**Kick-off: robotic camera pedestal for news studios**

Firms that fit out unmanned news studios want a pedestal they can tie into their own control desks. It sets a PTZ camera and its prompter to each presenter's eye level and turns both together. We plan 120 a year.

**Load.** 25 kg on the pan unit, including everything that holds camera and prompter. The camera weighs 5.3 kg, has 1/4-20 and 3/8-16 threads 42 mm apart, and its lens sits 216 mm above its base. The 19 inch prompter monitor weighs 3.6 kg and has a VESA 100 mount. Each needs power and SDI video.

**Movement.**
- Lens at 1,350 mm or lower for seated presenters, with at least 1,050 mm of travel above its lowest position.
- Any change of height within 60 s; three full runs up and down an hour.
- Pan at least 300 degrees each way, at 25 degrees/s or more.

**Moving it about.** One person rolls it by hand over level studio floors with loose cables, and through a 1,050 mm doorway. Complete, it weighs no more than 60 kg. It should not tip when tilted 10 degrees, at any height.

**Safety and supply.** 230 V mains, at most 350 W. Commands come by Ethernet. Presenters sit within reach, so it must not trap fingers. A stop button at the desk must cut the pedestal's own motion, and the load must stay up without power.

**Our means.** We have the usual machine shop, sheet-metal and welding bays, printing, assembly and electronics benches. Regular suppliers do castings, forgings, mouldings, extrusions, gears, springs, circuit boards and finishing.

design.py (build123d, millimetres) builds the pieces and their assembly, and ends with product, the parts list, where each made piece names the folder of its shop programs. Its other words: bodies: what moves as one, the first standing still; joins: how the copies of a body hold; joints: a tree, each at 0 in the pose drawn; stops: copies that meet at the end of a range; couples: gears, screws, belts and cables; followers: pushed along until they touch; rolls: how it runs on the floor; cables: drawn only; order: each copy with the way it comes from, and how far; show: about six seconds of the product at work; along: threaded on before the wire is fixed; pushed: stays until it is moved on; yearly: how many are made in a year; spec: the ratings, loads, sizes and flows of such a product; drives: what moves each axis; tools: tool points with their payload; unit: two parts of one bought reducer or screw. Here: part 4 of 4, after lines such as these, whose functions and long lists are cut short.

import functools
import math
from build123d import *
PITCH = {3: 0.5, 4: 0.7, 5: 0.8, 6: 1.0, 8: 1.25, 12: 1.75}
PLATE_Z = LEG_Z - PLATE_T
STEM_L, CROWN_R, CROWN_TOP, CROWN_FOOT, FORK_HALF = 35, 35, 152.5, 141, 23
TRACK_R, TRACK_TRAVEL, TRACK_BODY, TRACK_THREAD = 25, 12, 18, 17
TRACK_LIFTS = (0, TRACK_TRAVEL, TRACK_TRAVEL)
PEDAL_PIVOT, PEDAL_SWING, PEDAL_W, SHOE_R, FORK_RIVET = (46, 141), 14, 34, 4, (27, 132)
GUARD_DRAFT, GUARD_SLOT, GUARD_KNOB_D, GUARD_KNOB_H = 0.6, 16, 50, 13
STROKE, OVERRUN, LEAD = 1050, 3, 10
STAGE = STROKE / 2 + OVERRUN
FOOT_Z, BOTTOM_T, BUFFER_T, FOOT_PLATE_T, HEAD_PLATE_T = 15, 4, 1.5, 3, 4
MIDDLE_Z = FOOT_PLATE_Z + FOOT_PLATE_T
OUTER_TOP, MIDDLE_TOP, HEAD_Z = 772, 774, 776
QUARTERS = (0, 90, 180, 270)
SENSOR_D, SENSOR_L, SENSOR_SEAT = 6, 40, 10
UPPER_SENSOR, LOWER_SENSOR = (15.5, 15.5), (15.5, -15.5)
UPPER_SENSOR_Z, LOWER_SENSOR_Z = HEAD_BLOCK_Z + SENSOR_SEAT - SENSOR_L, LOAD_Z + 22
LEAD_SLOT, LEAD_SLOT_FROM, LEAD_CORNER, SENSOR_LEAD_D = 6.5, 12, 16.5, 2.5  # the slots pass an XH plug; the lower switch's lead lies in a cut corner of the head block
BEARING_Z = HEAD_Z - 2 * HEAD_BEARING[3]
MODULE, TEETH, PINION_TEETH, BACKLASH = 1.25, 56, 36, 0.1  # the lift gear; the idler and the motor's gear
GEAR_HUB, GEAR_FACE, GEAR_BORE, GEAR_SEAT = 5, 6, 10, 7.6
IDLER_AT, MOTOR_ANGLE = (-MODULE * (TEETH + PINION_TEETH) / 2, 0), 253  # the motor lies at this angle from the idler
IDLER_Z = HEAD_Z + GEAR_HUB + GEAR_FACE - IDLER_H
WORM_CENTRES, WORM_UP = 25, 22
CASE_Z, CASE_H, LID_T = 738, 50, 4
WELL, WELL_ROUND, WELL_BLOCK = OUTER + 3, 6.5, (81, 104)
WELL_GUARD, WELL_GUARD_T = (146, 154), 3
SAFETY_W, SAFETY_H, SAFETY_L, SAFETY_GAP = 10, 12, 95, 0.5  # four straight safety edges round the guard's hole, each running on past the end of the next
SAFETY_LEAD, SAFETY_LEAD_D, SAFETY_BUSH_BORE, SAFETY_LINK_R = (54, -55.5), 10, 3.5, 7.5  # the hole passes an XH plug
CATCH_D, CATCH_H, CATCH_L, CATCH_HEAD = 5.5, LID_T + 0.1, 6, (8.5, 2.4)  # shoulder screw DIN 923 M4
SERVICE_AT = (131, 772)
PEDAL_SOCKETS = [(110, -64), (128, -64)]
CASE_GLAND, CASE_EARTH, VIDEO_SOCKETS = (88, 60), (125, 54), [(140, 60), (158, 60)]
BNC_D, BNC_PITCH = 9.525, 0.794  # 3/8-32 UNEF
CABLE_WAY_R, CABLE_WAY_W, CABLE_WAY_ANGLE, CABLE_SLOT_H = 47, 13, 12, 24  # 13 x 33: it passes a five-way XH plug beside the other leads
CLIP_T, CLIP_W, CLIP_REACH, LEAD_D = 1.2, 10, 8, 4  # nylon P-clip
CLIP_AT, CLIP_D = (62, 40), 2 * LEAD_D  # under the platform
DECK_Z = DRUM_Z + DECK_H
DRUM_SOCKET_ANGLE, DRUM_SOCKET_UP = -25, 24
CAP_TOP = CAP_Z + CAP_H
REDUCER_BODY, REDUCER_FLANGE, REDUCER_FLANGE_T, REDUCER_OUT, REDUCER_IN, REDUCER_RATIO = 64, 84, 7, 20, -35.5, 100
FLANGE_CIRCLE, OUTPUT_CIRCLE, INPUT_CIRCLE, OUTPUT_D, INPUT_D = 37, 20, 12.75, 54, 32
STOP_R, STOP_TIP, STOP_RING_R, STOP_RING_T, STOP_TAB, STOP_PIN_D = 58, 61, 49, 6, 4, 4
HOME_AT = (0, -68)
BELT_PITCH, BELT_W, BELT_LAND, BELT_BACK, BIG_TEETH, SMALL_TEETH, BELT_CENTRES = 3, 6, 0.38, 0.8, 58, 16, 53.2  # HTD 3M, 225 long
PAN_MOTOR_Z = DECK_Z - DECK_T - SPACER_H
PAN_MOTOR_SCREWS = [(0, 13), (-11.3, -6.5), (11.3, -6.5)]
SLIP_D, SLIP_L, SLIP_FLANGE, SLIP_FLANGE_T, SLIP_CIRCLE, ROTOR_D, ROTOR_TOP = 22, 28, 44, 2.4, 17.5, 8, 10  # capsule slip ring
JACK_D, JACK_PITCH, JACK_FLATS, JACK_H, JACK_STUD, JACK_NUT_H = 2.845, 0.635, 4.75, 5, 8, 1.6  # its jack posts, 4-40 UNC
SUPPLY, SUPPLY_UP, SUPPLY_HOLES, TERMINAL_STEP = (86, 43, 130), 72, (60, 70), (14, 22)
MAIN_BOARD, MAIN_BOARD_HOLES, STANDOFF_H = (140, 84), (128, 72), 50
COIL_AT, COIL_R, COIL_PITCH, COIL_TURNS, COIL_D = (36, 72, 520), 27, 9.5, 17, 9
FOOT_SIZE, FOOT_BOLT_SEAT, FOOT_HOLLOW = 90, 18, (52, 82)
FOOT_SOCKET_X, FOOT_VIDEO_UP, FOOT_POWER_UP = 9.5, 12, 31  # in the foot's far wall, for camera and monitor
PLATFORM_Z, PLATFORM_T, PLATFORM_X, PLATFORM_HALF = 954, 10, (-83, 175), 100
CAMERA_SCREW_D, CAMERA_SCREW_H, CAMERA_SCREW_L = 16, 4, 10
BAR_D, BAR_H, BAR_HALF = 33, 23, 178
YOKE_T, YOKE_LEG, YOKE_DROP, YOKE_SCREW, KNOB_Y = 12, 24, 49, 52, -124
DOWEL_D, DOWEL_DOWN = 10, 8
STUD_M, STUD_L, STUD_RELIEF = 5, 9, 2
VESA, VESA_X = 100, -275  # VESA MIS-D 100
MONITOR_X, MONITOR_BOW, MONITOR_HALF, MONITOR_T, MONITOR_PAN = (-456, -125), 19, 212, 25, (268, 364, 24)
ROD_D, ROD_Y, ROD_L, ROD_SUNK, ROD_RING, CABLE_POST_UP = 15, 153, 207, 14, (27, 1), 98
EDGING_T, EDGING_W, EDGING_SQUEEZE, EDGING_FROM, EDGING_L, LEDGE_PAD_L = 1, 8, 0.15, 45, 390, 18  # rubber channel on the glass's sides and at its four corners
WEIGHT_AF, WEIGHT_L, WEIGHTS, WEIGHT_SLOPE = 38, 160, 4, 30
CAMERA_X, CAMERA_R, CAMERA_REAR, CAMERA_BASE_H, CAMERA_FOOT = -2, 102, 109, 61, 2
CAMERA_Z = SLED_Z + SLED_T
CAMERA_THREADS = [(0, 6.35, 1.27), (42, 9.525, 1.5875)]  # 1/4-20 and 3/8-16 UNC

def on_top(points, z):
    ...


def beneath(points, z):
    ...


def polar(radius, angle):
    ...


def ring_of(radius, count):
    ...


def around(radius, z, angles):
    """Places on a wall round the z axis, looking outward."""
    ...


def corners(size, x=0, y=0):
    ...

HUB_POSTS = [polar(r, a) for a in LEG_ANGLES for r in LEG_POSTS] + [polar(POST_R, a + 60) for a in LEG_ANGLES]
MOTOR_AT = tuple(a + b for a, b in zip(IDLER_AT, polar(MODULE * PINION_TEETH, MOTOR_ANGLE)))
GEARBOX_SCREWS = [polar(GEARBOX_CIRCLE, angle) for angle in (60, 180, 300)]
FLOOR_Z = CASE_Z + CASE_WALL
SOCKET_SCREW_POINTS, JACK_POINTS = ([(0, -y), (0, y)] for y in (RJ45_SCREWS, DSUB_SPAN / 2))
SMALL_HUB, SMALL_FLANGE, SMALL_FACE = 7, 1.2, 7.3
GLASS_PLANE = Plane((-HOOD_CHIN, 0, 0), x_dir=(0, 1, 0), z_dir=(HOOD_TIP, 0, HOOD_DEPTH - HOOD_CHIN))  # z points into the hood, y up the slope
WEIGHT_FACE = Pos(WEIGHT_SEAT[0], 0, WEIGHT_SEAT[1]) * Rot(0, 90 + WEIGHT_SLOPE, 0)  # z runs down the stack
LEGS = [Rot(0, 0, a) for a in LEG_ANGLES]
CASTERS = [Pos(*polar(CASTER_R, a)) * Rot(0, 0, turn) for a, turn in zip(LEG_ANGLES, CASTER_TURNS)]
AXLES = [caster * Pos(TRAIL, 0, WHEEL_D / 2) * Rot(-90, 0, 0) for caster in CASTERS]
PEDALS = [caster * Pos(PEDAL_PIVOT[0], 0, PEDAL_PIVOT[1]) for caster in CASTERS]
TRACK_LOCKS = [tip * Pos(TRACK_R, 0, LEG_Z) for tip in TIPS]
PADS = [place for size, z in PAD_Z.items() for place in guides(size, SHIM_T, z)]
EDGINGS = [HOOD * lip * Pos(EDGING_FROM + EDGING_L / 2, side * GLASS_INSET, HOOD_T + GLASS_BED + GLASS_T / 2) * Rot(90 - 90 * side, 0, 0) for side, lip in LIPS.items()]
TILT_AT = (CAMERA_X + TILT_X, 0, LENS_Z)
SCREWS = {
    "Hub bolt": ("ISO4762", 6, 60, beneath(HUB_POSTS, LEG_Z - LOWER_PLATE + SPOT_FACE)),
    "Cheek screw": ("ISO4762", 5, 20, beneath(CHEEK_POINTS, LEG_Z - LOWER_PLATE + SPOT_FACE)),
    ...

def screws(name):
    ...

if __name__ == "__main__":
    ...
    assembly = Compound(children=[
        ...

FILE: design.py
        *screws("Pan driver screw"),  # Pan driver screw
        *screws("Slip ring screw"),  # Slip ring screw
        *screws("Clip screw"),  # Clip screw
        *screws("Drum screw"),  # Drum screw
        *screws("Reducer screw"),  # Reducer screw
        *screws("Pulley screw"),  # Pulley screw
        *screws("Pulley set screw"),  # Pulley set screw
        *screws("Pan motor screw"),  # Pan motor screw
        *screws("Motor plate screw"),  # Motor plate screw
        *screws("Cap screw"),  # Cap screw
        *screws("Strap screw"),  # Strap screw
        *screws("Supply screw"),  # Supply screw
        *screws("Standoff screw"),  # Standoff screw
        *screws("Controller screw"),  # Controller screw
        *screws("Socket screw"),  # Socket screw
        *screws("Vent screw"),  # Vent screw
        *screws("Cover screw"),  # Cover screw
        *screws("Foot bolt"),  # Foot bolt
        *screws("Platform screw"),  # Platform screw
        *screws("Cross bar screw"),  # Cross bar screw
        *screws("Bracket screw"),  # Bracket screw
        *screws("Plate stop screw"),  # Plate stop screw
        *screws("Lever stud"),  # Lever stud
        *screws("Yoke screw"),  # Yoke screw
        *screws("Arm screw"),  # Arm screw
        *screws("Monitor screw"),  # Monitor screw
        *screws("Rod screw"),  # Rod screw
        *screws("Hood screw"),  # Hood screw
        *screws("Glass strip screw"),  # Glass strip screw
        *screws("Clamp screw"),  # Clamp screw
        *screws("Rod set screw"),  # Rod set screw
        *screws("Weight bolt"),  # Weight bolt
    ])


# ---- The product

COPIES = {"Hub post": len(HUB_POSTS), "Hub cheek": 2, "Clamp liner": 2, "Nut pin": 2, "Video socket": 4, "Payload socket": 2, "Cross dowel": 2, "Head bearing inner ring": 2, "Head bearing outer ring": 2, "Limit switch": 2,
          "Side block": 4, "End block": 4, "Foot switch socket": 2, "Board spacer": 4, "Motor spacer": 2, "Saddle": 2, "Saddle pin": 2, "Strap": 2, "Small clinch nut": 8, "Large clinch nut": 4, "Standoff": 4,
          "Monitor arm": 2, "Tally lamp": 2, "Hood rod": 2, "Rod clamp": 2, "Counterweight": WEIGHTS, "Leg": 3, "Leg end block": 3, "Caster plate": 3, "Track lock body": 3, "Clamp washer": 4,
          "Glide pad": len(PADS), "Outer wiper": 2, "Middle wiper": 2, "Head plate pin": 2, "Safety edge": 4, "Glass edging": 2, "Ledge pad": 4}
COPIES |= {name: len(row[3]) for name, row in SCREWS.items()}


def every(*names):
    """All copies of these pieces; a name with a number stands for that copy."""
    return [copy for name in names for copy in ([name] if name[-1].isdigit() else [f"{name}-{k + 1}" for k in range(COPIES.get(name, 1))])]


def some(name, *numbers):
    return [f"{name}-{k}" for k in numbers]


def made(material, finish, *names):
    return {name: {"folder": name.lower().replace(" ", "_"), "material": material, "finish": finish} for name in names}


def bought(what, material, finish, grams, **more):
    return {"bought": what, "material": material, "finish": finish, "grams": grams, **more}


def threads(places, d, depth, pitch=None, male=False):
    return [{"male": male, "d": d, "pitch": pitch or PITCH[d], "from": list(p.position), "to": list((p * Pos(0, 0, -depth)).position)} for p in places]


def way(place, sign=1):
    return [round(v, 5) for v in Plane(place).z_dir * sign]


def put(names, source=(0, 0, 1), travel=60):
    return {"put": every(*([names] if isinstance(names, str) else names)), "from": list(source), "travel": travel}


def group(name, *steps):
    return {"group": name, "steps": list(steps)}


def fit(name, source=(0, 0, 1), travel=60):
    return {"put": ["@" + name], "from": list(source), "travel": travel}


def drive_in(name, *numbers):
    """Steps that drive these screws home, those that lie the same way in one step."""
    _, _, length, places = SCREWS[name]
    steps = {}
    for k in numbers or range(1, len(places) + 1):
        steps.setdefault(tuple(way(places[k - 1])), []).append(f"{name}-{k}")
    return [put(copies, source, length + 3) for source, copies in steps.items()]


def guide_steps(wiper, first):
    """The two halves of a wiper are laid round a tube and its pads are pressed in, all with their shims, before the next tube slides over them."""
    steps = [put(f"{wiper}-{k + 1}", (*polar(1, 45 + 180 * k), 0), 20) for k in range(2)]
    for k, angle in zip(range(first, first + 8, 2), QUARTERS):
        out = (*polar(1, angle), 0)
        steps += [put(some("Shim ring", k, k + 1, len(PADS) + k, len(PADS) + k + 1), out, 10), put(some("Glide pad", k, k + 1), out, 10)]
    return steps


BELOW, FRONT, REAR, NEAR, FAR = (0, 0, -1), (-1, 0, 0), (1, 0, 0), (0, -1, 0), (0, 1, 0)
ALLOY, SHEET_ALLOY, STEEL = "aluminium 6061-T6", "aluminium 5052-H32", "mild steel S235"
GREY, DARK, BLACK = "#4c4c4e paint", "#3b3b3e paint", "#1c1c1f paint"
DYED_GREY, DYED_DARK, DYED_BLACK = "#4c4c4e anodised", "#3b3b3e anodised", "#1c1c1f anodised"
CASTER = "studio swivel castor 125 x 30 with pedal brake, stem M12 x 35, 100 kg"
TRACK_LOCK = "long-stroke index plunger M8x1, pin 5, travel 12, knob 16, with rest position"
# The lifting-column spindle is a spindle maker's unit, with its length and its ends machined to order
LEAD_SCREWS = "telescopic lead screw set, right-hand Tr12 x 10 P2 in left-hand hollow Tr20 x 10 P2, with both nuts, 1.5 kN"
GEARMOTOR = "lifting column worm gear motor, brushed 42 x 67, 24 V 6 A, 19.5 to 1, 170 rpm, 3 N m at 10% duty, with wrap spring brake and Hall encoder"
REDUCER = "strain wave reducer, hollow unit 17, 100 to 1, 24 N m, bore 19"
SLIP = "capsule slip ring 22 x 32, flange 44, 2 x 3G-SDI and 10 circuits of 2 A, with plugs on all its leads"
SERVO = "flat brushless servo motor 40 x 19, 24 V 30 W, 0.1 N m, with multi-turn encoder"
CAMERA = "PTZ camera with zoom lens and its own pan and tilt servos, 24 V 40 W"
MONITOR = "prompter monitor 19 inch with tally lamps, 24 V 20 W, VESA 100"
EDGING = "rubber edging, U channel 5 x 8 for 3 mm glass, wall 1, self-adhesive"
ORIGIN = [Pos()]
TRIO = (1, 2, 3)

pieces = {
    **made("aluminium A356", GREY, "Upper hub", "Lower hub"),
    **made(ALLOY, DYED_GREY, "Hub post", "Hub cheek", "Column collar", "Clamp liner", "Leg end block", "Caster plate"),
    **made("aluminium 6063-T6", GREY, "Leg"),
    **made("PA6", "#4c4c4e plastic", "Cable guard"),
    **made(STEEL, "#303033 paint", "Outer tube", "Bottom plate", "Middle tube", "Foot plate", "Inner tube", "Head plate"),
    **made("rubber NR", "black rubber", "Buffer"),
    **made("acetal (POM)", "black plastic", "Glide pad", "Outer wiper", "Middle wiper"),
    **made(ALLOY, "aluminium", "Foot block", "Nut carrier", "Head block", "Side block", "End block", "Pan base", "Big pulley"),
    **made("stainless steel 304", "stainless steel", "Load tube", "Stop ring"),
    **made("aluminium 6063-T6", "aluminium", "Drive tube", "Cable guide"),
    **made("brass C360", "brass", "Slider", "Steady ring"),
    **made("steel C45", "blackened steel", "Stub shaft", "Lift gear", "Motor gear", "Idler gear", "Idler stud"),
    **made(ALLOY, DYED_BLACK, "Flat housing", "Riser", "Saddle", "Platform foot"),
    **made(SHEET_ALLOY, DYED_BLACK, "Lid", "Lid insert"),
    **made(SHEET_ALLOY, BLACK, "Box chassis"),
    **made(SHEET_ALLOY, GREY, "Well guard", "Vent panel"),
    **made(SHEET_ALLOY, "aluminium", "Motor plate"),
    **made(SHEET_ALLOY, DARK, "Box cover", "Hood"),
    **made("steel DC01", "#303033 paint", "Strap"),
    **made("FR4", "green", "Lift driver", "Pan driver", "Controller"),
    **made(ALLOY, DYED_DARK, "Drum", "Pan cap", "Platform", "Camera plate", "Cross bar", "Yoke", "Monitor arm", "Hood rod", "Rod clamp", "Cable post", "Weight bracket", "Far glass strip", "Near glass strip"),
    **made(ALLOY, "#f08a10 anodised", "Trim ring"),
    **made(ALLOY, "#a010b8 anodised", "Lock lever", "Accessory knob"),
    **made("ABS", "#3b3b3e plastic", "Hood frame"),
    **made(STEEL, DARK, "Counterweight"),
    **{name: {"bought": f"{standard} M{m}x{length}", "finish": "blackened steel"} for name, (standard, m, length, _) in SCREWS.items()},
    "Caster stem": bought(CASTER, "steel", "zinc steel", 110, threads=threads([Pos(0, 0, PLATE_Z + STEM_L)], 12, STEM_L, male=True)),
    "Caster fork": bought(CASTER, "aluminium", GREY, 400),
    "Caster wheel": bought(CASTER, "polyurethane", "#4c4c4e plastic", 340),
    "Caster pedal": bought(CASTER, "PA6", "#4c4c4e plastic", 35),
    "Guard knob": bought("round knob 50 with M8 insert", "PA6", "#4c4c4e plastic", 32, threads=threads(beneath([(0, 0)], 0), 8, GUARD_KNOB_H - 1.5)),
    "Track lock body": bought(TRACK_LOCK, "steel", "blackened steel", 9, threads=threads(ORIGIN, 8, TRACK_THREAD, 1, True)),
    "Track lock pin": bought(TRACK_LOCK, "steel", GREY, 11),
    "Anchor washer": bought("large washer ISO 7093 M5, 5.3 x 15 x 1.2", "steel", "zinc steel", 1.5),
    "Gear washer": bought("large washer ISO 7093 M4, 4.3 x 12 x 1", "steel", "zinc steel", 0.8),
    "Solid screw": bought(LEAD_SCREWS, "steel C45", "steel", 424, threads=threads(beneath([(0, 0)], 0.3 - BOTTOM_T), 5, 14)),
    "Lower nut": bought(LEAD_SCREWS, "bronze", "bronze", 85),
    "Hollow screw": bought(LEAD_SCREWS, "steel C45", "steel", 660),
    "Upper nut": bought(LEAD_SCREWS, "acetal (POM)", "white plastic", 20),
    "Foot bearing inner ring": {"bought": "BEARING 6804"}, "Foot bearing outer ring": {"bought": "BEARING 6804"},
    "Head bearing inner ring": {"bought": "BEARING 6901"}, "Head bearing outer ring": {"bought": "BEARING 6901"},
    "Idler bearing inner ring": {"bought": "BEARING 6901"}, "Idler bearing outer ring": {"bought": "BEARING 6901"},
    "Circlip": bought("shaft circlip DIN 471 20 x 1.2, groove 19 x 1.3", "spring steel", "blackened steel", 1.3),
    "Slider pin": bought("spring pin ISO 8752 4 x 20", "spring steel", "blackened steel", 1.2),
    "Head plate pin": bought("spring pin ISO 8752 4 x 16", "spring steel", "blackened steel", 1),
    "Stub pin": bought("spring pin ISO 8752 4 x 26", "spring steel", "blackened steel", 1.6),
    "Nut pin": bought("spring pin ISO 8752 3 x 6", "spring steel", "blackened steel", 0.2),
    "Shim ring": bought("shim ring 5 x 10 x 1, steel, DIN 988, or a pack of them", "steel", "steel", 0.46),
    "Limit magnet": {"bought": "MAGNET 18x10"}, "Home magnet": {"bought": "MAGNET 6x3"},
    "Key": bought("square-ended parallel key DIN6885 B 3 x 3, cut to 7 long", "steel C45", "steel", 0.5),
    "Lift gearmotor": bought(GEARMOTOR, "aluminium and steel", "aluminium", 700, threads=threads(beneath(GEARBOX_SCREWS, 0), 4, 10)),
    "Lift gearmotor shaft": bought(GEARMOTOR, "steel", "steel", 32, threads=threads([Pos(0, 0, GEAR_SEAT - 0.2)], 4, 8.5)),
    "Limit switch": bought("unipolar Hall sensor 6 x 40, 5 V, open collector, opens at 2.5 mT", "brass", "black plastic", 6),
    "Home switch": bought("magnetic reed switch 6 x 40, 30 V 0.2 A, normally closed", "brass", "black plastic", 6),
    "Safety edge": bought("miniature safety edge 10 x 12, straight, 95 long, pressure-sensitive, self-adhesive, with side leads; the last of a chain has the 8.2 k end resistor", "rubber EPDM", "black rubber", 10),
    "Lid catch": bought("slotted shoulder screw DIN 923 M4 x 4 x 6", "steel", "blackened steel", 2, threads=threads(ORIGIN, 4, CATCH_L, male=True)),
    "Nine pin socket": bought("panel socket DE-9, 30 V 3 A", "steel and PBT", "steel", 8),
    "Jack post": bought("D-sub jack post 4-40 UNC, 5 high, stud 8", "brass", "nickel", 1, threads=threads(ORIGIN, JACK_D, JACK_STUD, JACK_PITCH, True)),
    "Jack nut": bought("hexagon nut 4-40 UNC, small pattern", "brass", "nickel", 0.2, threads=threads([Pos(0, 0, JACK_NUT_H)], JACK_D, JACK_NUT_H, JACK_PITCH)),
    "Video socket": bought("panel socket BNC 75 ohm, 3/8-32 UNEF, with an MCX socket behind", "brass", "nickel", 9, threads=threads(ORIGIN, BNC_D, 9, BNC_PITCH, True)),
    "Slip ring": bought(SLIP, "PC and brass", "black plastic", 25), "Slip ring rotor": bought(SLIP, "PC and brass", "black plastic", 5),
    "Rotor bush": bought("rubber bush 8 x 15 x 5", "rubber NBR", "black rubber", 0.8),
    "Cross dowel": bought("cross dowel barrel nut M6, 10 x 12", "steel", "blackened steel", 5, threads=threads([Pos(0, 0, DOWEL_D / 2)], 6, DOWEL_D)),
    "Network socket": bought("panel socket RJ45, rear mount", "PBT", "steel", 10, threads=threads(on_top(SOCKET_SCREW_POINTS, 0), 3, 5)),
    "Foot switch socket": bought("panel socket M8, 3 pins, 30 V 3 A", "brass", "nickel", 5, threads=threads(ORIGIN, 8, 9, 1, True)),
    "Payload socket": bought("panel feed-through M8, 4 pins, 30 V 3 A, socket outside and pins behind", "brass", "nickel", 6, threads=threads(ORIGIN, 8, 9, 1, True)),
    "Drum socket": bought("panel socket M12, 8 pins, 30 V 2 A", "brass", "blackened steel", 12, threads=threads(ORIGIN, 12, 9, 1, True)),
    "Cable gland": {"bought": "GLAND M16", "finish": "black plastic"},
    "Gland nut": bought("lock nut for cable gland M16 x 1.5", "PA6", "black plastic", 1, threads=threads([Pos(0, 0, 4)], 16, 4, 1.5)),
    "Earth tag": bought("ring terminal M4, 1.5 mm2", "copper", "tin", 1),
    "Earth stud": {"bought": "STUD M4x12"}, "Earth nut": {"bought": "ISO4032 M4"},
    "Axle washer": {"bought": "ISO7089 M8", "finish": "blackened steel"}, "Clamp washer": {"bought": "ISO7089 M5"}, "Clip washer": {"bought": "ISO7089 M4"},
    "Lead clip": bought("nylon P-clip 8 mm, 10 wide, M4, black", "PA6", "black plastic", 0.75),
    "Lead bush": bought("split plastic cable bush 3.5 x 10 x 7", "PA6", "black plastic", 0.5),
    "Toothed washer": bought("serrated lock washer DIN 6798 A M4", "spring steel", "zinc steel", 0.15),
    "Board spacer": bought("spacer sleeve 3.2 x 6 x 4", "PA6", "white plastic", 0.1),
    "Motor spacer": bought("spacer sleeve 4.3 x 8 x 20", "aluminium", "aluminium", 2),
    "Reducer housing": bought(REDUCER, "alloy steel", "grey steel", 680),
    "Reducer output": bought(REDUCER, "bearing steel", "bright steel", 200, threads=threads(on_top(ring_of(OUTPUT_CIRCLE, 12), REDUCER_OUT), 3, 4.5)),
    "Reducer input": bought(REDUCER, "alloy steel", "bright steel", 120, threads=threads(beneath(ring_of(INPUT_CIRCLE, 6), REDUCER_IN), 3, 4.5)),
    "Small pulley": bought("timing pulley HTD 3M, 16 teeth, 6 mm belt, bore 5", "aluminium", "aluminium", 6, threads=threads(around(6, SMALL_HUB / 2, (0, 90)), 3, 3.5)),
    "Belt": bought("timing belt HTD 3M, 6 wide, endless, 225 long, 75 teeth", "rubber", "black rubber", 3, flexible=True),
    "Pan motor": bought(SERVO, "aluminium and steel", "black paint", 105, threads=threads(beneath(PAN_MOTOR_SCREWS, 0), 3, 5)),
    "Pan motor shaft": bought(SERVO, "steel", "steel", 6),
    "Stop pin": {"bought": "ISO2338 4x10"}, "Saddle pin": {"bought": "ISO2338 4x10"},
    "Small clinch nut": {"bought": "CLINCH M3"}, "Large clinch nut": {"bought": "CLINCH M5"},
    "Power supply": bought("enclosed power supply 100-240 V to 24 V 400 W, 16.7 A, 250 W steady without a fan, 130 x 86 x 43", "aluminium", "aluminium", 580, threads=threads(beneath(corners(SUPPLY_HOLES), 0), 3, 6)),
    "Standoff": bought("hexagon standoff M3 x 50, female both ends", "brass", "nickel", 9, threads=threads([Pos(0, 0, STANDOFF_H)], 3, STANDOFF_H)),
    "Mains inlet": bought("IEC appliance inlet with switch and fuse, C14, 250 V 10 A, snap-in, 1.5 mm", "PA6", "#4c4c4e plastic", 28),
    "Monitor": bought(MONITOR, "aluminium and glass", DARK, 3600, threads=threads(beneath(corners((VESA, VESA)), 0), 4, 12)),
    "Tally lamp": bought(MONITOR, "PC", "#e01414 plastic", 20),
    "Glass": bought("beam splitter glass 70/30, 3 mm, cut to shape", "glass", "clear", 1390),
    "Glass edging": bought(f"{EDGING}, {EDGING_L} long", "rubber EPDM", "black rubber", 9),
    "Ledge pad": bought(f"{EDGING}, {LEDGE_PAD_L} long", "rubber EPDM", "black rubber", 0.4),
    "Camera base": bought(CAMERA, "magnesium and ABS", DARK, 2000, threads=[t for x, d, p in CAMERA_THREADS for t in threads(beneath([(x, 0)], 0), d, 10, p)]),
    "Camera yoke": bought(CAMERA, "magnesium and ABS", DARK, 1500),
    "Camera head": bought(CAMERA, "magnesium and glass", DARK, 1800),
    **{f"{size} camera screw": bought(f"camera screw {thread} UNC x 10", "stainless steel", "stainless steel", grams, threads=threads(ORIGIN, d, CAMERA_SCREW_L, p, True))
       for size, thread, grams, (_, d, p) in zip(("Small", "Large"), ("1/4-20", "3/8-16"), (8, 11), CAMERA_THREADS)},
}
for name in ("Accessory knob", "Cable post"):
    pieces[name]["threads"] = threads([Pos(0, 0, -STUD_RELIEF)], STUD_M, STUD_L - STUD_RELIEF, male=True)
pieces["Yoke"]["threads"] = threads([Pos(YOKE_T / 2, KNOB_Y, BAR_H)], 5, 11)
pieces["Hood rod"]["threads"] = threads(around(ROD_D / 2, CABLE_POST_UP, [0]), 5, ROD_D)

bodies = {
    "frame": ["Lower hub-1"],

    **{f"swivel {k}": [f"{name}-{k}" for name in ("Caster fork", "Cable guard", "Guard knob", "Axle washer", "Axle bolt")] for k in TRIO},
    **{f"wheel {k}": [f"Caster wheel-{k}"] for k in TRIO},
    **{f"pedal {k}": [f"Caster pedal-{k}"] for k in TRIO},
    **{f"track pin {k}": [f"Track lock pin-{k}"] for k in TRIO},
    "middle": every("Middle tube", "Foot plate", "Middle wiper", "Foot block", "Foot block screw", "Foot bearing outer ring") + some("Wiper screw", *range(9, 17))
    + some("Glide pad", *range(1, 9)) + some("Shim ring", *range(1, 9), *range(25, 33)),
    "hollow screw": every("Hollow screw", "Lower nut", "Nut pin", "Foot bearing inner ring", "Circlip", "Slider", "Slider pin", "Limit magnet"),
    "head": every("Inner tube", "Head plate", "Head plate pin", "Toothed washer-4", "Upper nut", "Nut carrier", "Nut screw", "Load tube", "Head block", "Head block screw", "Head bearing outer ring", "Limit switch", "Lift gearmotor",
                  "Gearmotor screw", "Flat housing", "Lid", "Lid insert", "Side block", "End block", "Wall screw", "Lid screw", "Well guard", "Well guard screw", "Riser", "Riser bolt", "Lift driver",
                  "Lift driver screw", "Nine pin socket-1", "Video socket-1", "Video socket-2", "Foot switch socket", "Cable gland-1", "Earth tag-6", "Earth screw", "Pan base", "Pan base bolt", "Board spacer",
                  "Pan driver", "Pan driver screw", "Drum", "Drum screw", "Trim ring", "Drum socket", "Reducer housing", "Reducer screw", "Belt", "Pan motor", "Pan motor screw", "Motor plate",
                  "Motor spacer", "Motor plate screw", "Stop pin", "Home switch", "Slip ring", "Slip ring screw", "Lid catch", "Safety edge", "Lead bush", "Idler stud", "Idler screw", "Idler bearing inner ring")
    + some("Jack post", 1, 2) + some("Jack nut", 1, 2) + some("Glide pad", *range(9, 17)) + some("Shim ring", *range(9, 17)),
    "drive tube": every("Drive tube", "Steady ring", "Stub shaft", "Stub pin", "Head bearing inner ring", "Lift gear-1", "Key-1", "Gear washer-1", "Gear screw-1"),
    "idler": every("Idler gear", "Idler bearing outer ring"),
    "lift motor": every("Lift gearmotor shaft", "Motor gear", "Key-2", "Gear washer-2", "Gear screw-2"),
    "platform": every("Reducer output", "Pan cap", "Cap screw", "Home magnet", "Cable guide", "Platform foot", "Foot bolt", "Platform", "Platform screw", "Camera plate", "Plate stop screw",
                      "Lock lever", "Lever stud", "Cross bar", "Cross bar screw", "Yoke", "Yoke screw", "Accessory knob", "Monitor arm", "Arm screw", "Monitor", "Tally lamp", "Monitor screw",
                      "Hood rod", "Rod screw", "Cable post", "Rod clamp", "Rod set screw", "Clamp washer", "Clamp screw", "Hood frame", "Hood", "Hood screw", "Glass", "Weight bracket", "Bracket screw",
                      "Counterweight", "Weight bolt", "Camera base", "Small camera screw", "Large camera screw", "Lead clip", "Clip washer", "Clip screw", "Cross dowel", "Slip ring rotor", "Rotor bush",
                      "Video socket-3", "Video socket-4", "Payload socket", "Glass edging", "Ledge pad", "Far glass strip", "Near glass strip", "Glass strip screw"),
    "pan input": every("Reducer input", "Big pulley", "Pulley screw"),
    "pan motor": every("Pan motor shaft", "Small pulley", "Pulley set screw"),
    "stop ring": ["Stop ring-1"],
    "camera yoke": ["Camera yoke-1"],
    "camera head": ["Camera head-1"],
}


def joint(name, kind, on, moves, at, axis=(0, 0, 1), **more):
    return {"name": name, "type": kind, "on": on, "moves": moves, "at": list(at), "axis": list(axis), **more}


RING_SWING = round(180 - math.degrees((STOP_TAB + STOP_PIN_D) / 2 / STOP_R), 1)
joints = [
    *[joint(f"track lock {k}", "slide", "frame", f"track pin {k}", lock.position, range=[-lift, TRACK_TRAVEL - lift], holds_by=[f"Track lock body-{k}", f"Track lock pin-{k}"])
      for k, lock, lift in zip(TRIO, TRACK_LOCKS, TRACK_LIFTS)],
    *[joint(f"swivel {k}", "hinge", "frame", f"swivel {k}", (caster * Pos(0, 0, CROWN_TOP)).position, **({} if lift else {"after": {f"track lock {k}": TRACK_TRAVEL}}))
      for k, caster, lift in zip(TRIO, CASTERS, TRACK_LIFTS)],
    *[joint(f"wheel {k}", "hinge", f"swivel {k}", f"wheel {k}", axle.position, FAR) for k, axle in zip(TRIO, AXLES)],
    *[joint(f"pedal {k}", "hinge", f"swivel {k}", f"pedal {k}", pedal.position, way(axle), range=[0, PEDAL_SWING], holds_by=[f"Caster fork-{k}", f"Caster pedal-{k}"])
      for k, pedal, axle in zip(TRIO, PEDALS, AXLES)],
    joint("lift", "slide", "frame", "head", (0, 0, OUTER_TOP), range=[0, 2 * STAGE]),  # from stop to stop; the controller keeps OVERRUN off each
    joint("middle stage", "slide", "frame", "middle", (0, 0, OUTER_TOP), range=[0, STAGE]),
    joint("hollow screw", "hinge", "middle", "hollow screw", (0, 0, MIDDLE_Z + 3)),
    joint("drive tube", "hinge", "head", "drive tube", (0, 0, BEARING_Z + 6)),
    joint("idler", "hinge", "head", "idler", (*IDLER_AT, IDLER_Z + 3)),
    joint("lift motor", "hinge", "head", "lift motor", (*MOTOR_AT, HEAD_Z - 10)),
    joint("pan", "hinge", "head", "platform", (0, 0, DECK_Z + 10), range=[-350, 350]),
    joint("pan input", "hinge", "head", "pan input", (0, 0, DECK_Z - 10)),
    joint("pan motor", "hinge", "head", "pan motor", (0, BELT_CENTRES, PAN_MOTOR_Z + 5)),
    joint("stop ring", "hinge", "head", "stop ring", (0, 0, DECK_Z + 3), range=[-RING_SWING, RING_SWING]),
    # The bare camera pans 170 degrees each way and tilts from -30 to 195; these are the limits that it is set to behind the hood
    joint("camera pan", "hinge", "platform", "camera yoke", (CAMERA_X, 0, CAMERA_Z + CAMERA_BASE_H - 5), range=[-25, 25]),
    joint("camera tilt", "hinge", "camera yoke", "camera head", TILT_AT, FAR, range=[-25, 25]),
]

order = [
    put("Lower hub"), put("Hub cheek"), *drive_in("Cheek screw"),
    *[step for k, leg in zip(TRIO, LEGS) for step in (
        group(f"leg {k}", put(f"Leg-{k}"), put(f"Leg end block-{k}", way(leg * Rot(0, 90, 0)), 70), put(f"Caster plate-{k}", BELOW), *drive_in("Caster plate screw", k)), fit(f"leg {k}"))],
    put("Hub post"),
    group("upper hub", put("Upper hub"), put("Column collar"), *drive_in("Collar screw")), fit("upper hub"), *drive_in("Hub bolt"),
    *[step for k, axle in zip(TRIO, AXLES) for step in (
        put([f"Caster {part}-{k}" for part in ("stem", "fork", "wheel", "pedal")], BELOW), put(f"Cable guard-{k}", BELOW, 130), put(f"Axle washer-{k}", way(axle, -1), 10), *drive_in("Axle bolt", k), put(f"Guard knob-{k}", way(axle), 20),
        put([f"Track lock body-{k}", f"Track lock pin-{k}"]))],
    group("inner stage", put("Inner tube"), put("Head plate")),
    group("middle stage", put("Middle tube"), put("Foot plate", BELOW)),
    group("outer stage", put("Outer tube"), put("Bottom plate", BELOW), put("Buffer", travel=780)),
    group("drive tube", put("Drive tube"), put("Steady ring", BELOW), put("Stub shaft"), put("Stub pin", REAR, 30)),
    group("head block", put("Head block"), put("Limit switch-1", travel=70)),
    group("idler", put("Idler gear"), put(["Idler bearing inner ring", "Idler bearing outer ring"], BELOW, 15)),
    group("housing", put("Flat housing"), put("Side block"), put("End block"), *drive_in("Wall screw"), put("Nine pin socket-1", NEAR, 25), put(some("Jack post", 1, 2), NEAR, 15), put(some("Jack nut", 1, 2), FAR, 10),
          put("Foot switch socket", BELOW), put(some("Video socket", 1, 2), BELOW), put("Cable gland-1", BELOW), put("Toothed washer-4"), put("Earth tag-6"), *drive_in("Earth screw"), put("Lift driver"),
          *drive_in("Lift driver screw"), put("Well guard", BELOW), *drive_in("Well guard screw"), put("Safety edge", BELOW), put("Lead bush"), put("Lid catch"),
          put(["Lift gearmotor", "Lift gearmotor shaft"]), *drive_in("Gearmotor screw")),
    group("column",
          put(["Solid screw", "Lower nut", "Hollow screw", "Upper nut"]), put("Nut pin-1", REAR, 10), put("Nut pin-2", FRONT, 10), put("Nut carrier", travel=680), *drive_in("Nut screw"), put("Limit switch-2"),
          put("Foot block", BELOW), put(["Foot bearing inner ring", "Foot bearing outer ring"], BELOW), put("Circlip", BELOW),
          put("Slider"), put("Slider pin", REAR, 30), put("Limit magnet"), put("Load tube", travel=660), fit("drive tube", travel=680), fit("head block", travel=90),
          put(["Head bearing inner ring-1", "Head bearing outer ring-1"]), put(["Head bearing inner ring-2", "Head bearing outer ring-2"]),
          fit("inner stage", travel=780), *drive_in("Head block screw"),
          *guide_steps("Middle wiper", 9), fit("middle stage", BELOW, 780), *drive_in("Foot block screw"), *drive_in("Wiper screw", *range(9, 17)),
          *guide_steps("Outer wiper", 1), fit("outer stage", BELOW, 780), *drive_in("Wiper screw", *range(1, 9)), put("Anchor washer", BELOW), *drive_in("Anchor screw"),
          fit("housing", BELOW, 800), put("Head plate pin", travel=20), fit("idler", travel=20), put("Idler stud", travel=20), *drive_in("Idler screw"),
          put(some("Key", 1, 2), travel=20), put(["Lift gear", "Motor gear"]), put(some("Gear washer", 1, 2)), *drive_in("Gear screw"),
          put("Riser"), *drive_in("Riser bolt"), put("Lid insert", FAR, 80), *drive_in("Lid screw", 3),
          put("Clamp liner-1", REAR, 20), put("Clamp liner-2", FAR, 20), *drive_in("Liner fixing screw")),
    fit("column", travel=280), *drive_in("Liner screw"),
    group("box cover", put("Box cover"), put(some("Small clinch nut", 5, 6, 7, 8), REAR, 10), put("Earth stud-3", REAR, 15),
          *[put(name, FRONT, 15) for name in ("Toothed washer-3", "Earth tag-5", "Earth nut-3")]),
    group("control box",
          put("Box chassis"), put(some("Small clinch nut", 1, 2, 3, 4), FAR, 10), put("Large clinch nut", NEAR, 10), put(some("Earth stud", 1, 2), FAR, 15),
          {"put": ["Power supply-1"], "path": [[0, -4, 0], [-130, 0, 0]]}, *drive_in("Supply screw"),
          put(some("Toothed washer", 1, 2), NEAR, 15), *[put(f"Earth tag-{k}", NEAR, 15) for k in (1, 2, 3, 4)], put(some("Earth nut", 1, 2), NEAR, 15),
          put("Cable gland-2", FAR, 15), put("Gland nut", NEAR, 15), put("Mains inlet"), put("Nine pin socket-2"), put(some("Jack post", 3, 4)), put(some("Jack nut", 3, 4), BELOW, 10),
          put("Network socket", BELOW, 20), *drive_in("Socket screw"), put("Standoff", NEAR, 90), *drive_in("Standoff screw"), put("Controller", NEAR), *drive_in("Controller screw"),
          fit("box cover", NEAR, 90), *drive_in("Cover screw"), put("Vent panel", FRONT), *drive_in("Vent screw")),
    *[step for k in (1, 2) for step in (group(f"saddle {k}", put(f"Saddle-{k}"), put(f"Saddle pin-{k}", FAR, 12)), fit(f"saddle {k}", NEAR))], fit("control box", NEAR), put("Strap", FAR, 90), *drive_in("Strap screw"),
    put("Pan base"), *drive_in("Pan base bolt"), put(["Slip ring", "Slip ring rotor"]), *drive_in("Slip ring screw"), put("Rotor bush"), put("Board spacer"), put("Pan driver"), *drive_in("Pan driver screw"),
    group("pan motor", put("Motor plate"), put(["Pan motor", "Pan motor shaft"]), *drive_in("Pan motor screw"), put("Small pulley", BELOW), *drive_in("Pulley set screw")),
    group("drum",
          put("Drum"), put("Stop pin"), put("Home switch"), put("Drum socket", (*polar(1, DRUM_SOCKET_ANGLE), 0), 20), put(["Reducer housing", "Reducer output", "Reducer input"]), *drive_in("Reducer screw"),
          put("Big pulley", BELOW), *drive_in("Pulley screw"), put("Motor spacer", BELOW), fit("pan motor", BELOW, 70),
          {"put": ["Belt-1"], "in_place": "wound"},  # the endless belt is slipped over both pulleys while the motor is loose
          *drive_in("Motor plate screw"), put("Stop ring"), put("Trim ring")),
    fit("drum"), *drive_in("Drum screw"), put("Lid", NEAR, 180), *drive_in("Lid screw", 1, 2, 4, 5, 6, 7),
    group("cap", put("Pan cap"), put("Home magnet", BELOW), put("Cable guide", BELOW)), fit("cap", travel=90), *drive_in("Cap screw"),
    group("foot", put("Platform foot"), put(some("Video socket", 3, 4) + ["Payload socket"], FAR, 15)), fit("foot"), *drive_in("Foot bolt"),
    group("platform",
          put("Cross bar"), put("Yoke", FRONT), *drive_in("Yoke screw"), put("Cross dowel", FRONT, 15), put("Monitor arm", BELOW), *drive_in("Arm screw"), put("Hood rod"), *drive_in("Rod screw"), put("Accessory knob"),
          put("Cable post", REAR, 20), put("Platform"), *drive_in("Cross bar screw"), put("Weight bracket", BELOW), *drive_in("Bracket screw"),
          put("Lead clip", BELOW), put("Clip washer", BELOW), *drive_in("Clip screw")),
    fit("platform", travel=120), *drive_in("Platform screw"),
    *[step for k in range(1, WEIGHTS + 1) for step in (put(f"Counterweight-{k}", way(WEIGHT_FACE)), *drive_in("Weight bolt", 2 * k - 1, 2 * k))],
    put(["Monitor", "Tally lamp"]), *drive_in("Monitor screw"),
    group("camera", put(["Camera base", "Camera yoke", "Camera head"]), put("Camera plate", BELOW), put(["Small camera screw", "Large camera screw"], BELOW, 20)),
    fit("camera", REAR, 230), {"put": ["Plate stop screw-1"], "path": [[0, 0, -20], [0, 300, 0]]},
    group("lever", put("Lock lever"), *drive_in("Lever stud")), fit("lever", NEAR, 20),
    group("glass", put("Glass"), *[put(f"Glass edging-{k}", Plane(place).y_dir * -1, 15) for k, place in enumerate(EDGINGS, 1)], put(some("Ledge pad", 1, 2), GLASS_PLANE.y_dir * -1, 15),
          put(some("Ledge pad", 3, 4), GLASS_PLANE.y_dir, 15), put(["Far glass strip", "Near glass strip"], GLASS_PLANE.z_dir, 15)),
    group("hood", put("Hood frame"), put("Hood", REAR, 330), *drive_in("Hood screw"), put("Rod clamp", REAR), put("Clamp washer", FRONT, 15), *drive_in("Clamp screw"),
          fit("glass", GLASS_PLANE.y_dir, 460), *drive_in("Glass strip screw")),
    fit("hood", travel=320), *drive_in("Rod set screw"),
]

joins = [
    *[[tube, plate, "weld"] for tube, plate in (("Outer tube-1", "Bottom plate-1"), ("Middle tube-1", "Foot plate-1"), ("Inner tube-1", "Head plate-1"))],  # TIG from outside: corner seams dressed flush at the feet, a 1.5 fillet at the head
    ["Buffer-1", "Bottom plate-1", "glue"], ["Load tube-1", "Nut carrier-1", "glue"], ["Load tube-1", "Head block-1", "glue"], ["Limit switch-1", "Head block-1", "glue"],
    ["Limit switch-2", "Nut carrier-1", "glue"], ["Limit magnet-1", "Slider-1", "glue"], ["Home switch-1", "Drum-1", "glue"], ["Home magnet-1", "Pan cap-1", "glue"],
    ["Trim ring-1", "Drum-1", "glue"], ["Cable guide-1", "Pan cap-1", "glue"], ["Steady ring-1", "Drive tube-1", "glue"], ["Lever stud-1", "Lock lever-1", "glue"],
    *[[edge, "Well guard-1", "glue"] for edge in every("Safety edge")], ["Lead bush-1", "Flat housing-1", "glue"], ["Rotor bush-1", "Slip ring rotor-1", "press"], ["Rotor bush-1", "Cable guide-1", "press"],
    *[[f"Glide pad-{k}", "Middle tube-1" if k <= 8 else "Inner tube-1", "press"] for k in range(1, len(PADS) + 1)],
    *[[channel, "Glass-1", "glue"] for channel in every("Glass edging", "Ledge pad")],
    *[[pin, part, "press"] for pin in every("Head plate pin") for part in ("Head plate-1", "Flat housing-1")], ["Idler bearing outer ring-1", "Idler gear-1", "press"],
    ["Slider pin-1", "Slider-1", "press"], ["Slider pin-1", "Hollow screw-1", "press"], ["Stub pin-1", "Stub shaft-1", "press"], ["Stub pin-1", "Drive tube-1", "press"],
    ["Stop pin-1", "Drum-1", "press"], ["Mains inlet-1", "Box chassis-1", "snap"],
    *[[nut, "Box chassis-1", "press"] for nut in some("Small clinch nut", 1, 2, 3, 4) + every("Large clinch nut") + some("Earth stud", 1, 2)],
    *[[nut, "Box cover-1", "press"] for nut in some("Small clinch nut", 5, 6, 7, 8) + ["Earth stud-3"]],
    ["Circlip-1", "Lower nut-1", "snap"], *[[f"Saddle pin-{k}", f"Saddle-{k}", "press"] for k in (1, 2)],
    *[[pin, part, "press"] for pin in every("Nut pin") for part in ("Lower nut-1", "Hollow screw-1")],
]


def cable(d, colour, *runs):
    """A cable from runs, each a body and its points; a point is x, y, z and the cable's direction there."""
    return {"d": d, "finish": f"{colour} plastic", "through": [[body, list(p[:3]), list(Vector(p[3:]).normalized())] for body, *points in runs for p in points]}


def coil(first, last):
    """Quarter turns of the coiled cable that hangs behind the column."""
    rise = COIL_PITCH / (2 * math.pi * COIL_R)
    return [(*(Vector(COIL_AT) + Vector(polar(COIL_R, 90 * k)) + Vector(0, 0, COIL_PITCH * k / 4)), *polar(1, 90 * k + 90), rise) for k in range(first, last)]


def to_slip_ring(x, y):
    """Up the riser's cable way and along its slot."""
    return (x, y, 775, 0, 0, 1), (x, y, 788, 0, 0, 1), (x - 14, y, 802, -1, 0, 0), (SLIP_D / 2, y, 802, -1, 0, 0)


def safety_link(angle):
    """From the end of one safety edge that runs on, round the corner to the next."""
    side, reach, z = WELL / 2, WELL / 2 + SAFETY_W, CASE_Z - WELL_GUARD_T - SAFETY_H / 2
    ends = (((side, reach + SAFETY_LINK_R, z), (-1, 0, 0)), ((side - SAFETY_LINK_R, reach, z), (0, -1, 0)))
    return [(*Vector(at).rotate(Axis.Z, angle), *Vector(heading).rotate(Axis.Z, angle)) for at, heading in ends]


def to_camera(x, y):
    """Through the clip under the platform, and up through its window."""
    z = PLATFORM_Z - CLIP_T - CLIP_D / 2
    return (x, 60, z, 0, -1, 0), (x, 30, z, 0, -1, 0), (84, y, z, 1, 0, 0), (108, y, 950.8, 1, 0, 0.1), (127.5, y, 968, 0, 0, 1), (127.5, y, 985, 0, 0, 1), (103, y, 1003, -1, 0, 0)


def to_monitor(y):
    return (-72, y + 6, 902, -0.6, -0.1, -0.8), (-114, y, 865, -1, 0, 0), (VESA_X + MONITOR_PAN[0] / 2, y, 865, -1, 0, 0)


def out_of_foot(side, z, floor):
    """From the floor of a socket in the foot's far wall, straight out for the length of its plug."""
    return (side * FOOT_SOCKET_X, FOOT_SIZE / 2 + floor, z, 0, 1, 0), (side * FOOT_SOCKET_X, FOOT_SIZE / 2 + 33, z, 0, 1, 0)


VIDEO_Z, POWER_Z, SOCKET_BACK = CAP_TOP + FOOT_VIDEO_UP, CAP_TOP + FOOT_POWER_UP, FOOT_SIZE / 2 - 9

# Rails
#   Mains, 100 to 240 V, 4.5 A: inlet with switch and fuse to the supply
#   Earth: from the inlet to a stud of its own on the chassis; from a second stud to the supply, to the cover's stud, and through the coiled cable to the flat housing
#   24 V, 10.4 A steady and 16.7 A for a stroke: supply to the controller, 2.5 mm2, 23 A plug. Rated: lift 6, pan 1.3, logic and payload 3, in all 10.3 A; with both peaks 13.1 A
#   Motor rail, 10.1 A peak, fuse 10 A, and logic and payload rail, 3 A, fuse 4 A: up the coiled cable, 7 x 1.0 mm2, each with a return of its own, beside RS-485 and earth; 23 A plugs
#   Fuses on the lift driver, ahead of the thin leads: pan motor 3 A, pan logic 0.5 A, payload 3 A
#   3.3 V on the controller and 5 V on each driver, 0.5 A, from converters of their own: processor, bus, encoders
# Bus: RS-485, terminated on the controller and the pan driver, and biased on the controller; a TVS array guards the controller's transceiver at the column's plug, and the drivers' transceivers have their own 15 kV protection
# Stop: the desk's two-pole button, or a link plug, on the box's nine pin socket feeds the coils of two 16 A relays, whose contacts lie in series in the motor rail; without power the wrap spring holds the lift.
#   The controller charges the rail through a resistor before it closes them, and measures behind each contact: with one welded it doesn't start again.
# The camera stays live; its own servos are told to stop
# Lift motor, 6 A and 8 A peak: a full bridge on the lift driver, 5 mm cable; its encoder: 4 mm cable. Its brake is a wrap spring on the worm wheel's hub, which drags on the way down and needs no output
# Pan motor, 1.3 A and 2.1 A peak: three-phase bridge on the pan driver, 4 mm cable; its encoder: 3 mm cable
# Each bridge has a shunt with an amplifier, 0.25 V an ampere on the lift and 1 V on the pan, and a comparator that blocks the bridge at the peak current
# Limit switches (5 V, three cores), which the slider's magnet opens near each end to slow the lift and set its count, foot switches and service socket: inputs of the lift driver
# Safety edges: all four in one loop with the end resistor. Pressed or broken, a window comparator on the lift driver blocks the bridge's downward leg, whatever the processor does.
#   The last 200 of the way down, where the tubes' mouths come within 47 of the edges, is run at 10 mm/s
# Home switch and drum socket: inputs of the pan driver; a plug in that socket blocks the pan's bridge. The drum's four leads have loops, to be plugged with the drum held 60 up
#   The drum socket's lead ends in a PH plug and the supply's in an XH, so that neither fits the other's place
# Camera, 1.7 A, and monitor, 0.8 A: 24 V and bus from the lift driver, through the slip ring to sockets in the platform's foot, and on by leads of their own
#   The slip ring's lower leads end in an XH and two MCX plugs, its upper ones in two M8 plugs, 10 across, and two MCX plugs, 6 across, which pass the 15 bore of the cable guide one by one
cables = [
    cable(2.4, "brown", ("frame", (-54, -102.5, 642, 0, 0, -1), (-42, -108, 629, 1, 0, 0), (-14, -92, 636, 0.2, 1, 0), (-14, -72.5, 636, 0, 1, 0))),
    cable(2.4, "blue", ("frame", (-40, -102.5, 642, 0, 0, -1), (-31, -99, 634, 1, 0.7, 0), (-24, -72.5, 636, 0, 1, 0))),
    cable(2.4, "green", ("frame", (-47, -98.5, 642, 0, 0, -1), (-51, -86, 630, -0.4, 1, -0.3), (-60, -62, 624, -0.6, 1, 0), (-68, -53, 636, 0, 0, 1))),
    cable(2.4, "green", ("frame", (-16, -53, 658, -1, 0, 0), (-27, -68, 656, 0, -1, -0.2), (-14, -94, 650, 1, -0.4, -0.4), (-4, -86, 637, 0.2, 1, -0.3), (-4, -72.5, 636, 0, 1, 0))),
    cable(2.4, "green", ("frame", (15, -53.8, 652.5, 0.94, 0, -0.34), (44, -62, 647, 1, -0.2, -0.4), (55, -66, 618, 0.2, -0.1, -1), (65, -69, 590, 0.2, 0, -1), (66, -57.5, 579, 0, 1, 0))),  # the coiled cable's earth core
    cable(2.4, "green", ("frame", (15, -54.6, 663.5, 0.94, 0, 0.34), (44, -60, 667, 1, -0.2, 0), (68, -66, 662, 1, -0.3, -0.3), (79.5, -71, 648, 0, 0, -1))),
    *[cable(3, colour, ("frame", (x, -72.5, 520, 0, -1, 0), (38, y, 520, 1, 0, 0), (pin, -72, 534, 0, 0.6, 1), (pin, -80, 556, 0, -1, 0.2), (pin, -100.5, 556, 0, -1, 0)))
      for colour, x, y, pin in (("red", 24, -86, 52), ("black", 14, -91, 58))],
    cable(4, "grey", ("frame", (66, -87, 656.5, 0, 0, -1), (54, -108, 640, -1, -1, 0), (16, -116, 644, -1, 0, 0), (-12, -107, 620, 0, 0, -1), (-12, -105, 612, 0, 0, -1))),
    cable(3, "yellow", ("frame", (42, -87, 666, 0, 0, -1), (34, -100, 642, -0.5, -1, -1), (16, -119, 624, 0, 0, -1), (16, -108, 613, 0, 1, 0), (16, -103, 613, 0, 1, 0))),
    cable(COIL_D, "black", ("frame", (62, -100.5, 580, 0, 1, 0), (66, -60, 578, 0, 1, 0), (66, -22, 578, 0, 1, 0), *coil(0, 23)),
          ("middle", *coil(23, 45)),
          ("head", *coil(45, 4 * COIL_TURNS), (62, 48, 684, 1, 0.3, 0.3), (88, 60, 713, 0, 0, 1), (88, 60, 752, 0, 0, 1), (88, 33, 779, 0, -1, 0), (88, 21, 779, 0, -1, 0), (88, -6, 752, 0, 0, -1))),
    cable(2.4, "green", ("head", (89, 60, 746.5, 0, 0, 1), (97, 57, 755, 1, -0.4, 0), (109, 54, 752.5, 1, 0, 0))),  # its upper end
    cable(5, "black", ("head", (110, 36, 753, 0, 0, 1), (94, 40, 768, -1, 0.2, 0), (60, 48, 762, -1, 0.4, -0.3), (20, 59, 758, -1, 0, 0), (-10, 59, 758, -1, 0, 0), (-77.7, 59, FLOOR_Z + WORM_UP, -1, 0, 0))),
    cable(4, "grey", ("head", (137, 36, 753, 0, 0, 1), (126, 48, 768, -1, 1, 0), (88, 70, 762, -1, 0, -0.1), (30, 65, 758, -1, 0, 0), (-10, 65, 758, -1, 0, 0), (-77.7, 65, FLOOR_Z + WORM_UP, -1, 0, 0))),
    *[cable(SENSOR_LEAD_D, "grey", ("head", (x, y, z + SENSOR_L, 0, 0, 1), (x, y, 770, 0, 0, 1), (x + 8, y, 778, 1, 0, 0), (39, y, 778, 1, 0, 0), (50, y, 769, 0.4, 0, -1), (61, math.copysign(20, y), 753, 0.3, 0, -1)))
      for (x, y), z in ((UPPER_SENSOR, UPPER_SENSOR_Z), (LOWER_SENSOR, LOWER_SENSOR_Z))],
    cable(3, "grey", ("head", (SAFETY_LEAD[0], -WELL / 2 - SAFETY_W, 726, 0, -1, 0), (*SAFETY_LEAD, CASE_Z - WELL_GUARD_T, 0, 0, 1), (*SAFETY_LEAD, 753, 0, 0, 1), (63.5, -42.8, 769, 0.6, 0.8, 0), (73, -30, 753, 0, 0, -1))),
    *[cable(2.4, "grey", ("head", *safety_link(angle))) for angle in QUARTERS[:3]],
    *[cable(3, "grey", ("head", (x, y, 747, 0, 0, 1), (x, y + 14, 766, 0, 1, 0), (x, y + 28, 753, 0, 0, -1))) for x, y in PEDAL_SOCKETS],
    cable(3, "grey", ("head", (SERVICE_AT[0], -77, SERVICE_AT[1], 0, 1, 0), (144, -35, 753, 0, 0, -1))),
    cable(5, "black", ("head", (69, -7, 754.2, -1, 0, 0), (47, -9, 775, 0, 0, 1), (47, -9, 827, 0, 0, 1), (42, -26, 845, -0.4, -1, 0), (29, -43, 835.1, -0.5, -0.6, -0.6))),
    cable(LEAD_D, "black", ("head", (69, 8, 753.8, -1, -0.3, 0), *to_slip_ring(CABLE_WAY_R, 0))),
    *[cable(2, "black", ("head", (*socket, 747, 0, 0, 1), (socket[0] - 16, 46, 774, -1, -0.8, 0), (80, 18 + y, 768, -1, -0.5, -0.2), (58, 4 + y, 764, -1, -0.4, 0), *to_slip_ring(CABLE_WAY_R, y)))
      for socket, y in zip(VIDEO_SOCKETS, (3.6, -3.6))],
    cable(4, "black", ("head", (-29.5, -38, 834.6, -0.3, 0.3, 0.8), (-52, -26, 850, -1, 0.8, 0), (-66, 0, 842, 0, 1, 0), (-48, 22, 856, 0.82, 0.57, 0.3), (-16.4, 41.8, 860, 0.82, 0.57, 0))),
    cable(3, "grey", ("head", (-36.5, -43, 834.1, -0.3, 0.2, 0.8), (-56, -32, 856, -0.8, 1, 0.3), (-68, -2, 862, 0, 1, 0), (-48, 22, 866, 0.82, 0.57, 0), (-16.4, 41.8, 866, 0.82, 0.57, 0))),
    *[cable(1.3, colour, ("head", (k, HOME_AT[1], 861, 0, 0, -1), (-10, -67, 850 - k, -1, 0.1, 0), (-38, -58, 853 - k, -0.8, 0.5, 0.3), (-44, -47, 863 - k, 0.5, 0.7, 0.3), (-28, -48, 865 - k, 1, -0.3, 0),
                          (k - 7, -55, 853, 0.6, 0, -1), (k, -56, 832.6, 0, 0, -1))) for colour, k in (("brown", -0.8), ("blue", 0.8))],
    cable(3, "grey", ("head", (64.3, -30, 839, -0.9, 0.42, 0), (56, -14, 847, 0, 1, 0.5), (64, 14, 858, 0, 1, 0.3), (53, 26, 864, -1, 0, 0), (43, 10, 862, 0, -1, -0.2), (38, -24, 853, 0, -1, -0.6), (37, -36, 834.3, 0, 0, -1))),
    *[cable(2, "black", ("platform", (1.6 * side, 1.8, 837, 0, 0, 1), (1.6 * side, 1.8, 908, 0, 0, 1), (side * FOOT_SOCKET_X, 18, VIDEO_Z, 0, 1, 0), (side * FOOT_SOCKET_X, SOCKET_BACK, VIDEO_Z, 0, 1, 0))) for side in (1, -1)],
    *[cable(3, "black", ("platform", (1.6 * side, -1.2, 837, 0, 0, 1), (1.6 * side, -1.2, 905, 0, 0, 1), (6 * side, -10, 928, 0, 0, 1), (side * FOOT_SOCKET_X, 4, POWER_Z, 0, 1, 0),
                         (side * FOOT_SOCKET_X, SOCKET_BACK, POWER_Z, 0, 1, 0))) for side in (1, -1)],
    cable(LEAD_D, "black", ("platform", *out_of_foot(1, VIDEO_Z, 5), (37, 102, 932, 1, 0, 0.3), *to_camera(CLIP_AT[0] + LEAD_D / 2, 9))),
    cable(LEAD_D, "black", ("platform", *out_of_foot(1, POWER_Z, 2), (32, 94, 943, 1, 0, 0), *to_camera(CLIP_AT[0] - LEAD_D / 2, 3))),
    cable(LEAD_D, "black", ("platform", *out_of_foot(-1, VIDEO_Z, 5), (-32, 96, 919, -1, 0, -0.2), *to_monitor(88))),
    cable(LEAD_D, "black", ("platform", *out_of_foot(-1, POWER_Z, 2), (-30, 102, 932, -1, 0.3, -0.6), *to_monitor(100))),
]

TURN = 360 / LEAD  # degrees of the screws for each millimetre of a stage
product = {
    "name": "Robotic camera elevation pedestal with pan unit, prompter and PTZ camera",
    "yearly": 120,
    "pieces": pieces,
    "bodies": bodies,
    "joins": joins,
    "joints": joints,
    "stops": [{"joint": "middle stage", "at": 0, "between": ["Foot plate-1", "Buffer-1"]}, {"joint": "middle stage", "at": STAGE, "between": ["Lower nut-1", "Solid screw-1"]},
              {"joint": "lift", "at": 0, "between": ["Head plate-1", "Middle wiper-1"]}, {"joint": "lift", "at": 2 * STAGE, "between": ["Upper nut-1", "Slider-1"]},
              *[{"joint": "stop ring", "at": side * RING_SWING, "between": ["Stop ring-1", "Stop pin-1"]} for side in (-1, 1)],
              *[{"joint": f"pedal {k}", "at": PEDAL_SWING, "between": [f"Caster pedal-{k}", f"Caster wheel-{k}"]} for k in TRIO]],
    "couples": [
        # Each turn lifts the head by one lead on the left-hand hollow screw, and the middle tube by one on the right-hand solid screw
        {"follows": "hollow screw", "drive": "lift", "ratio": TURN / 2, "between": ["Hollow screw-1", "Upper nut-1"], "unit": True},
        {"follows": "middle stage", "drive": "hollow screw", "ratio": 1 / TURN, "between": ["Lower nut-1", "Solid screw-1"], "unit": True},
        {"follows": "drive tube", "drive": "hollow screw", "ratio": 1, "between": ["Drive tube-1", "Slider-1"]},
        {"follows": "idler", "drive": "drive tube", "ratio": -TEETH / PINION_TEETH, "between": ["Idler gear-1", "Lift gear-1"]},
        {"follows": "lift motor", "drive": "idler", "ratio": -1, "between": ["Motor gear-1", "Idler gear-1"]},
        {"follows": "pan input", "drive": "pan", "ratio": -REDUCER_RATIO, "between": ["Reducer input-1", "Reducer output-1"], "unit": True},
        {"follows": "pan motor", "drive": "pan input", "ratio": BIG_TEETH / SMALL_TEETH, "between": ["Small pulley-1", "Big pulley-1"], "belt": "Belt-1"}],
    "followers": [{"joint": "stop ring", "between": ["Stop ring-1", "Pan cap-1"], "pushed": True}],
    "rolls": {"along": [1, 0, 0], "wheels": [[f"wheel {k}", f"Caster wheel-{k}"] for k in TRIO]},
    "drives": [
        # 3 N m at 6 A and 4.1 at 8 A, 56 to 36, 20 mm a turn, gears 94% and screws 50%; 170 rpm
        {"joint": "lift", "by": ["Lift gearmotor-1", "Lift gearmotor shaft-1"], "rated": 690, "peak": 940, "speed": 36, "brake": True},
        # 0.1 N m through the belt is 0.34 N m at the reducer, whose cold seals take 0.24; the rest, 100 to 1 at 80%; 1,800 rpm
        {"joint": "pan", "by": ["Pan motor-1", "Pan motor shaft-1"], "rated": 8, "peak": 24, "speed": 30},
        {"joint": "camera pan", "by": ["Camera base-1", "Camera yoke-1"], "rated": 1, "peak": 2, "speed": 60},
        {"joint": "camera tilt", "by": ["Camera yoke-1", "Camera head-1"], "rated": 2, "peak": 4, "speed": 60}],
    "tools": [{"on": "Pan cap-1", "at": [0, 0, CAP_TOP], "payload_kg": 25}],
    "cables": cables,
    "order": order,
    "show": [{"move": {"lift": STROKE}, "seconds": 2}, {"move": {"pan": 60, "camera tilt": -12}, "seconds": 1}, {"move": {"pan": -60, "camera pan": 15, "lift": 500}, "seconds": 1.5},
             {"move": {"pan": 0, "camera pan": 0, "camera tilt": 0, "lift": 0}, "seconds": 1.5}],
    # For level studio floors: it tips at about 21 degrees lowered, but at about 10.7 fully raised, so it is lowered before it is rolled; through a door it goes sideways
    "spec": {"grams": 55000, "volts": 230, "watts": 350, "mates": [["Monitor-1", "VESA 100"]], "loads": [{"on": "Pan cap-1", "newtons": 245, "way": list(BELOW), "at": [0, 0, CAP_TOP]}]},
}
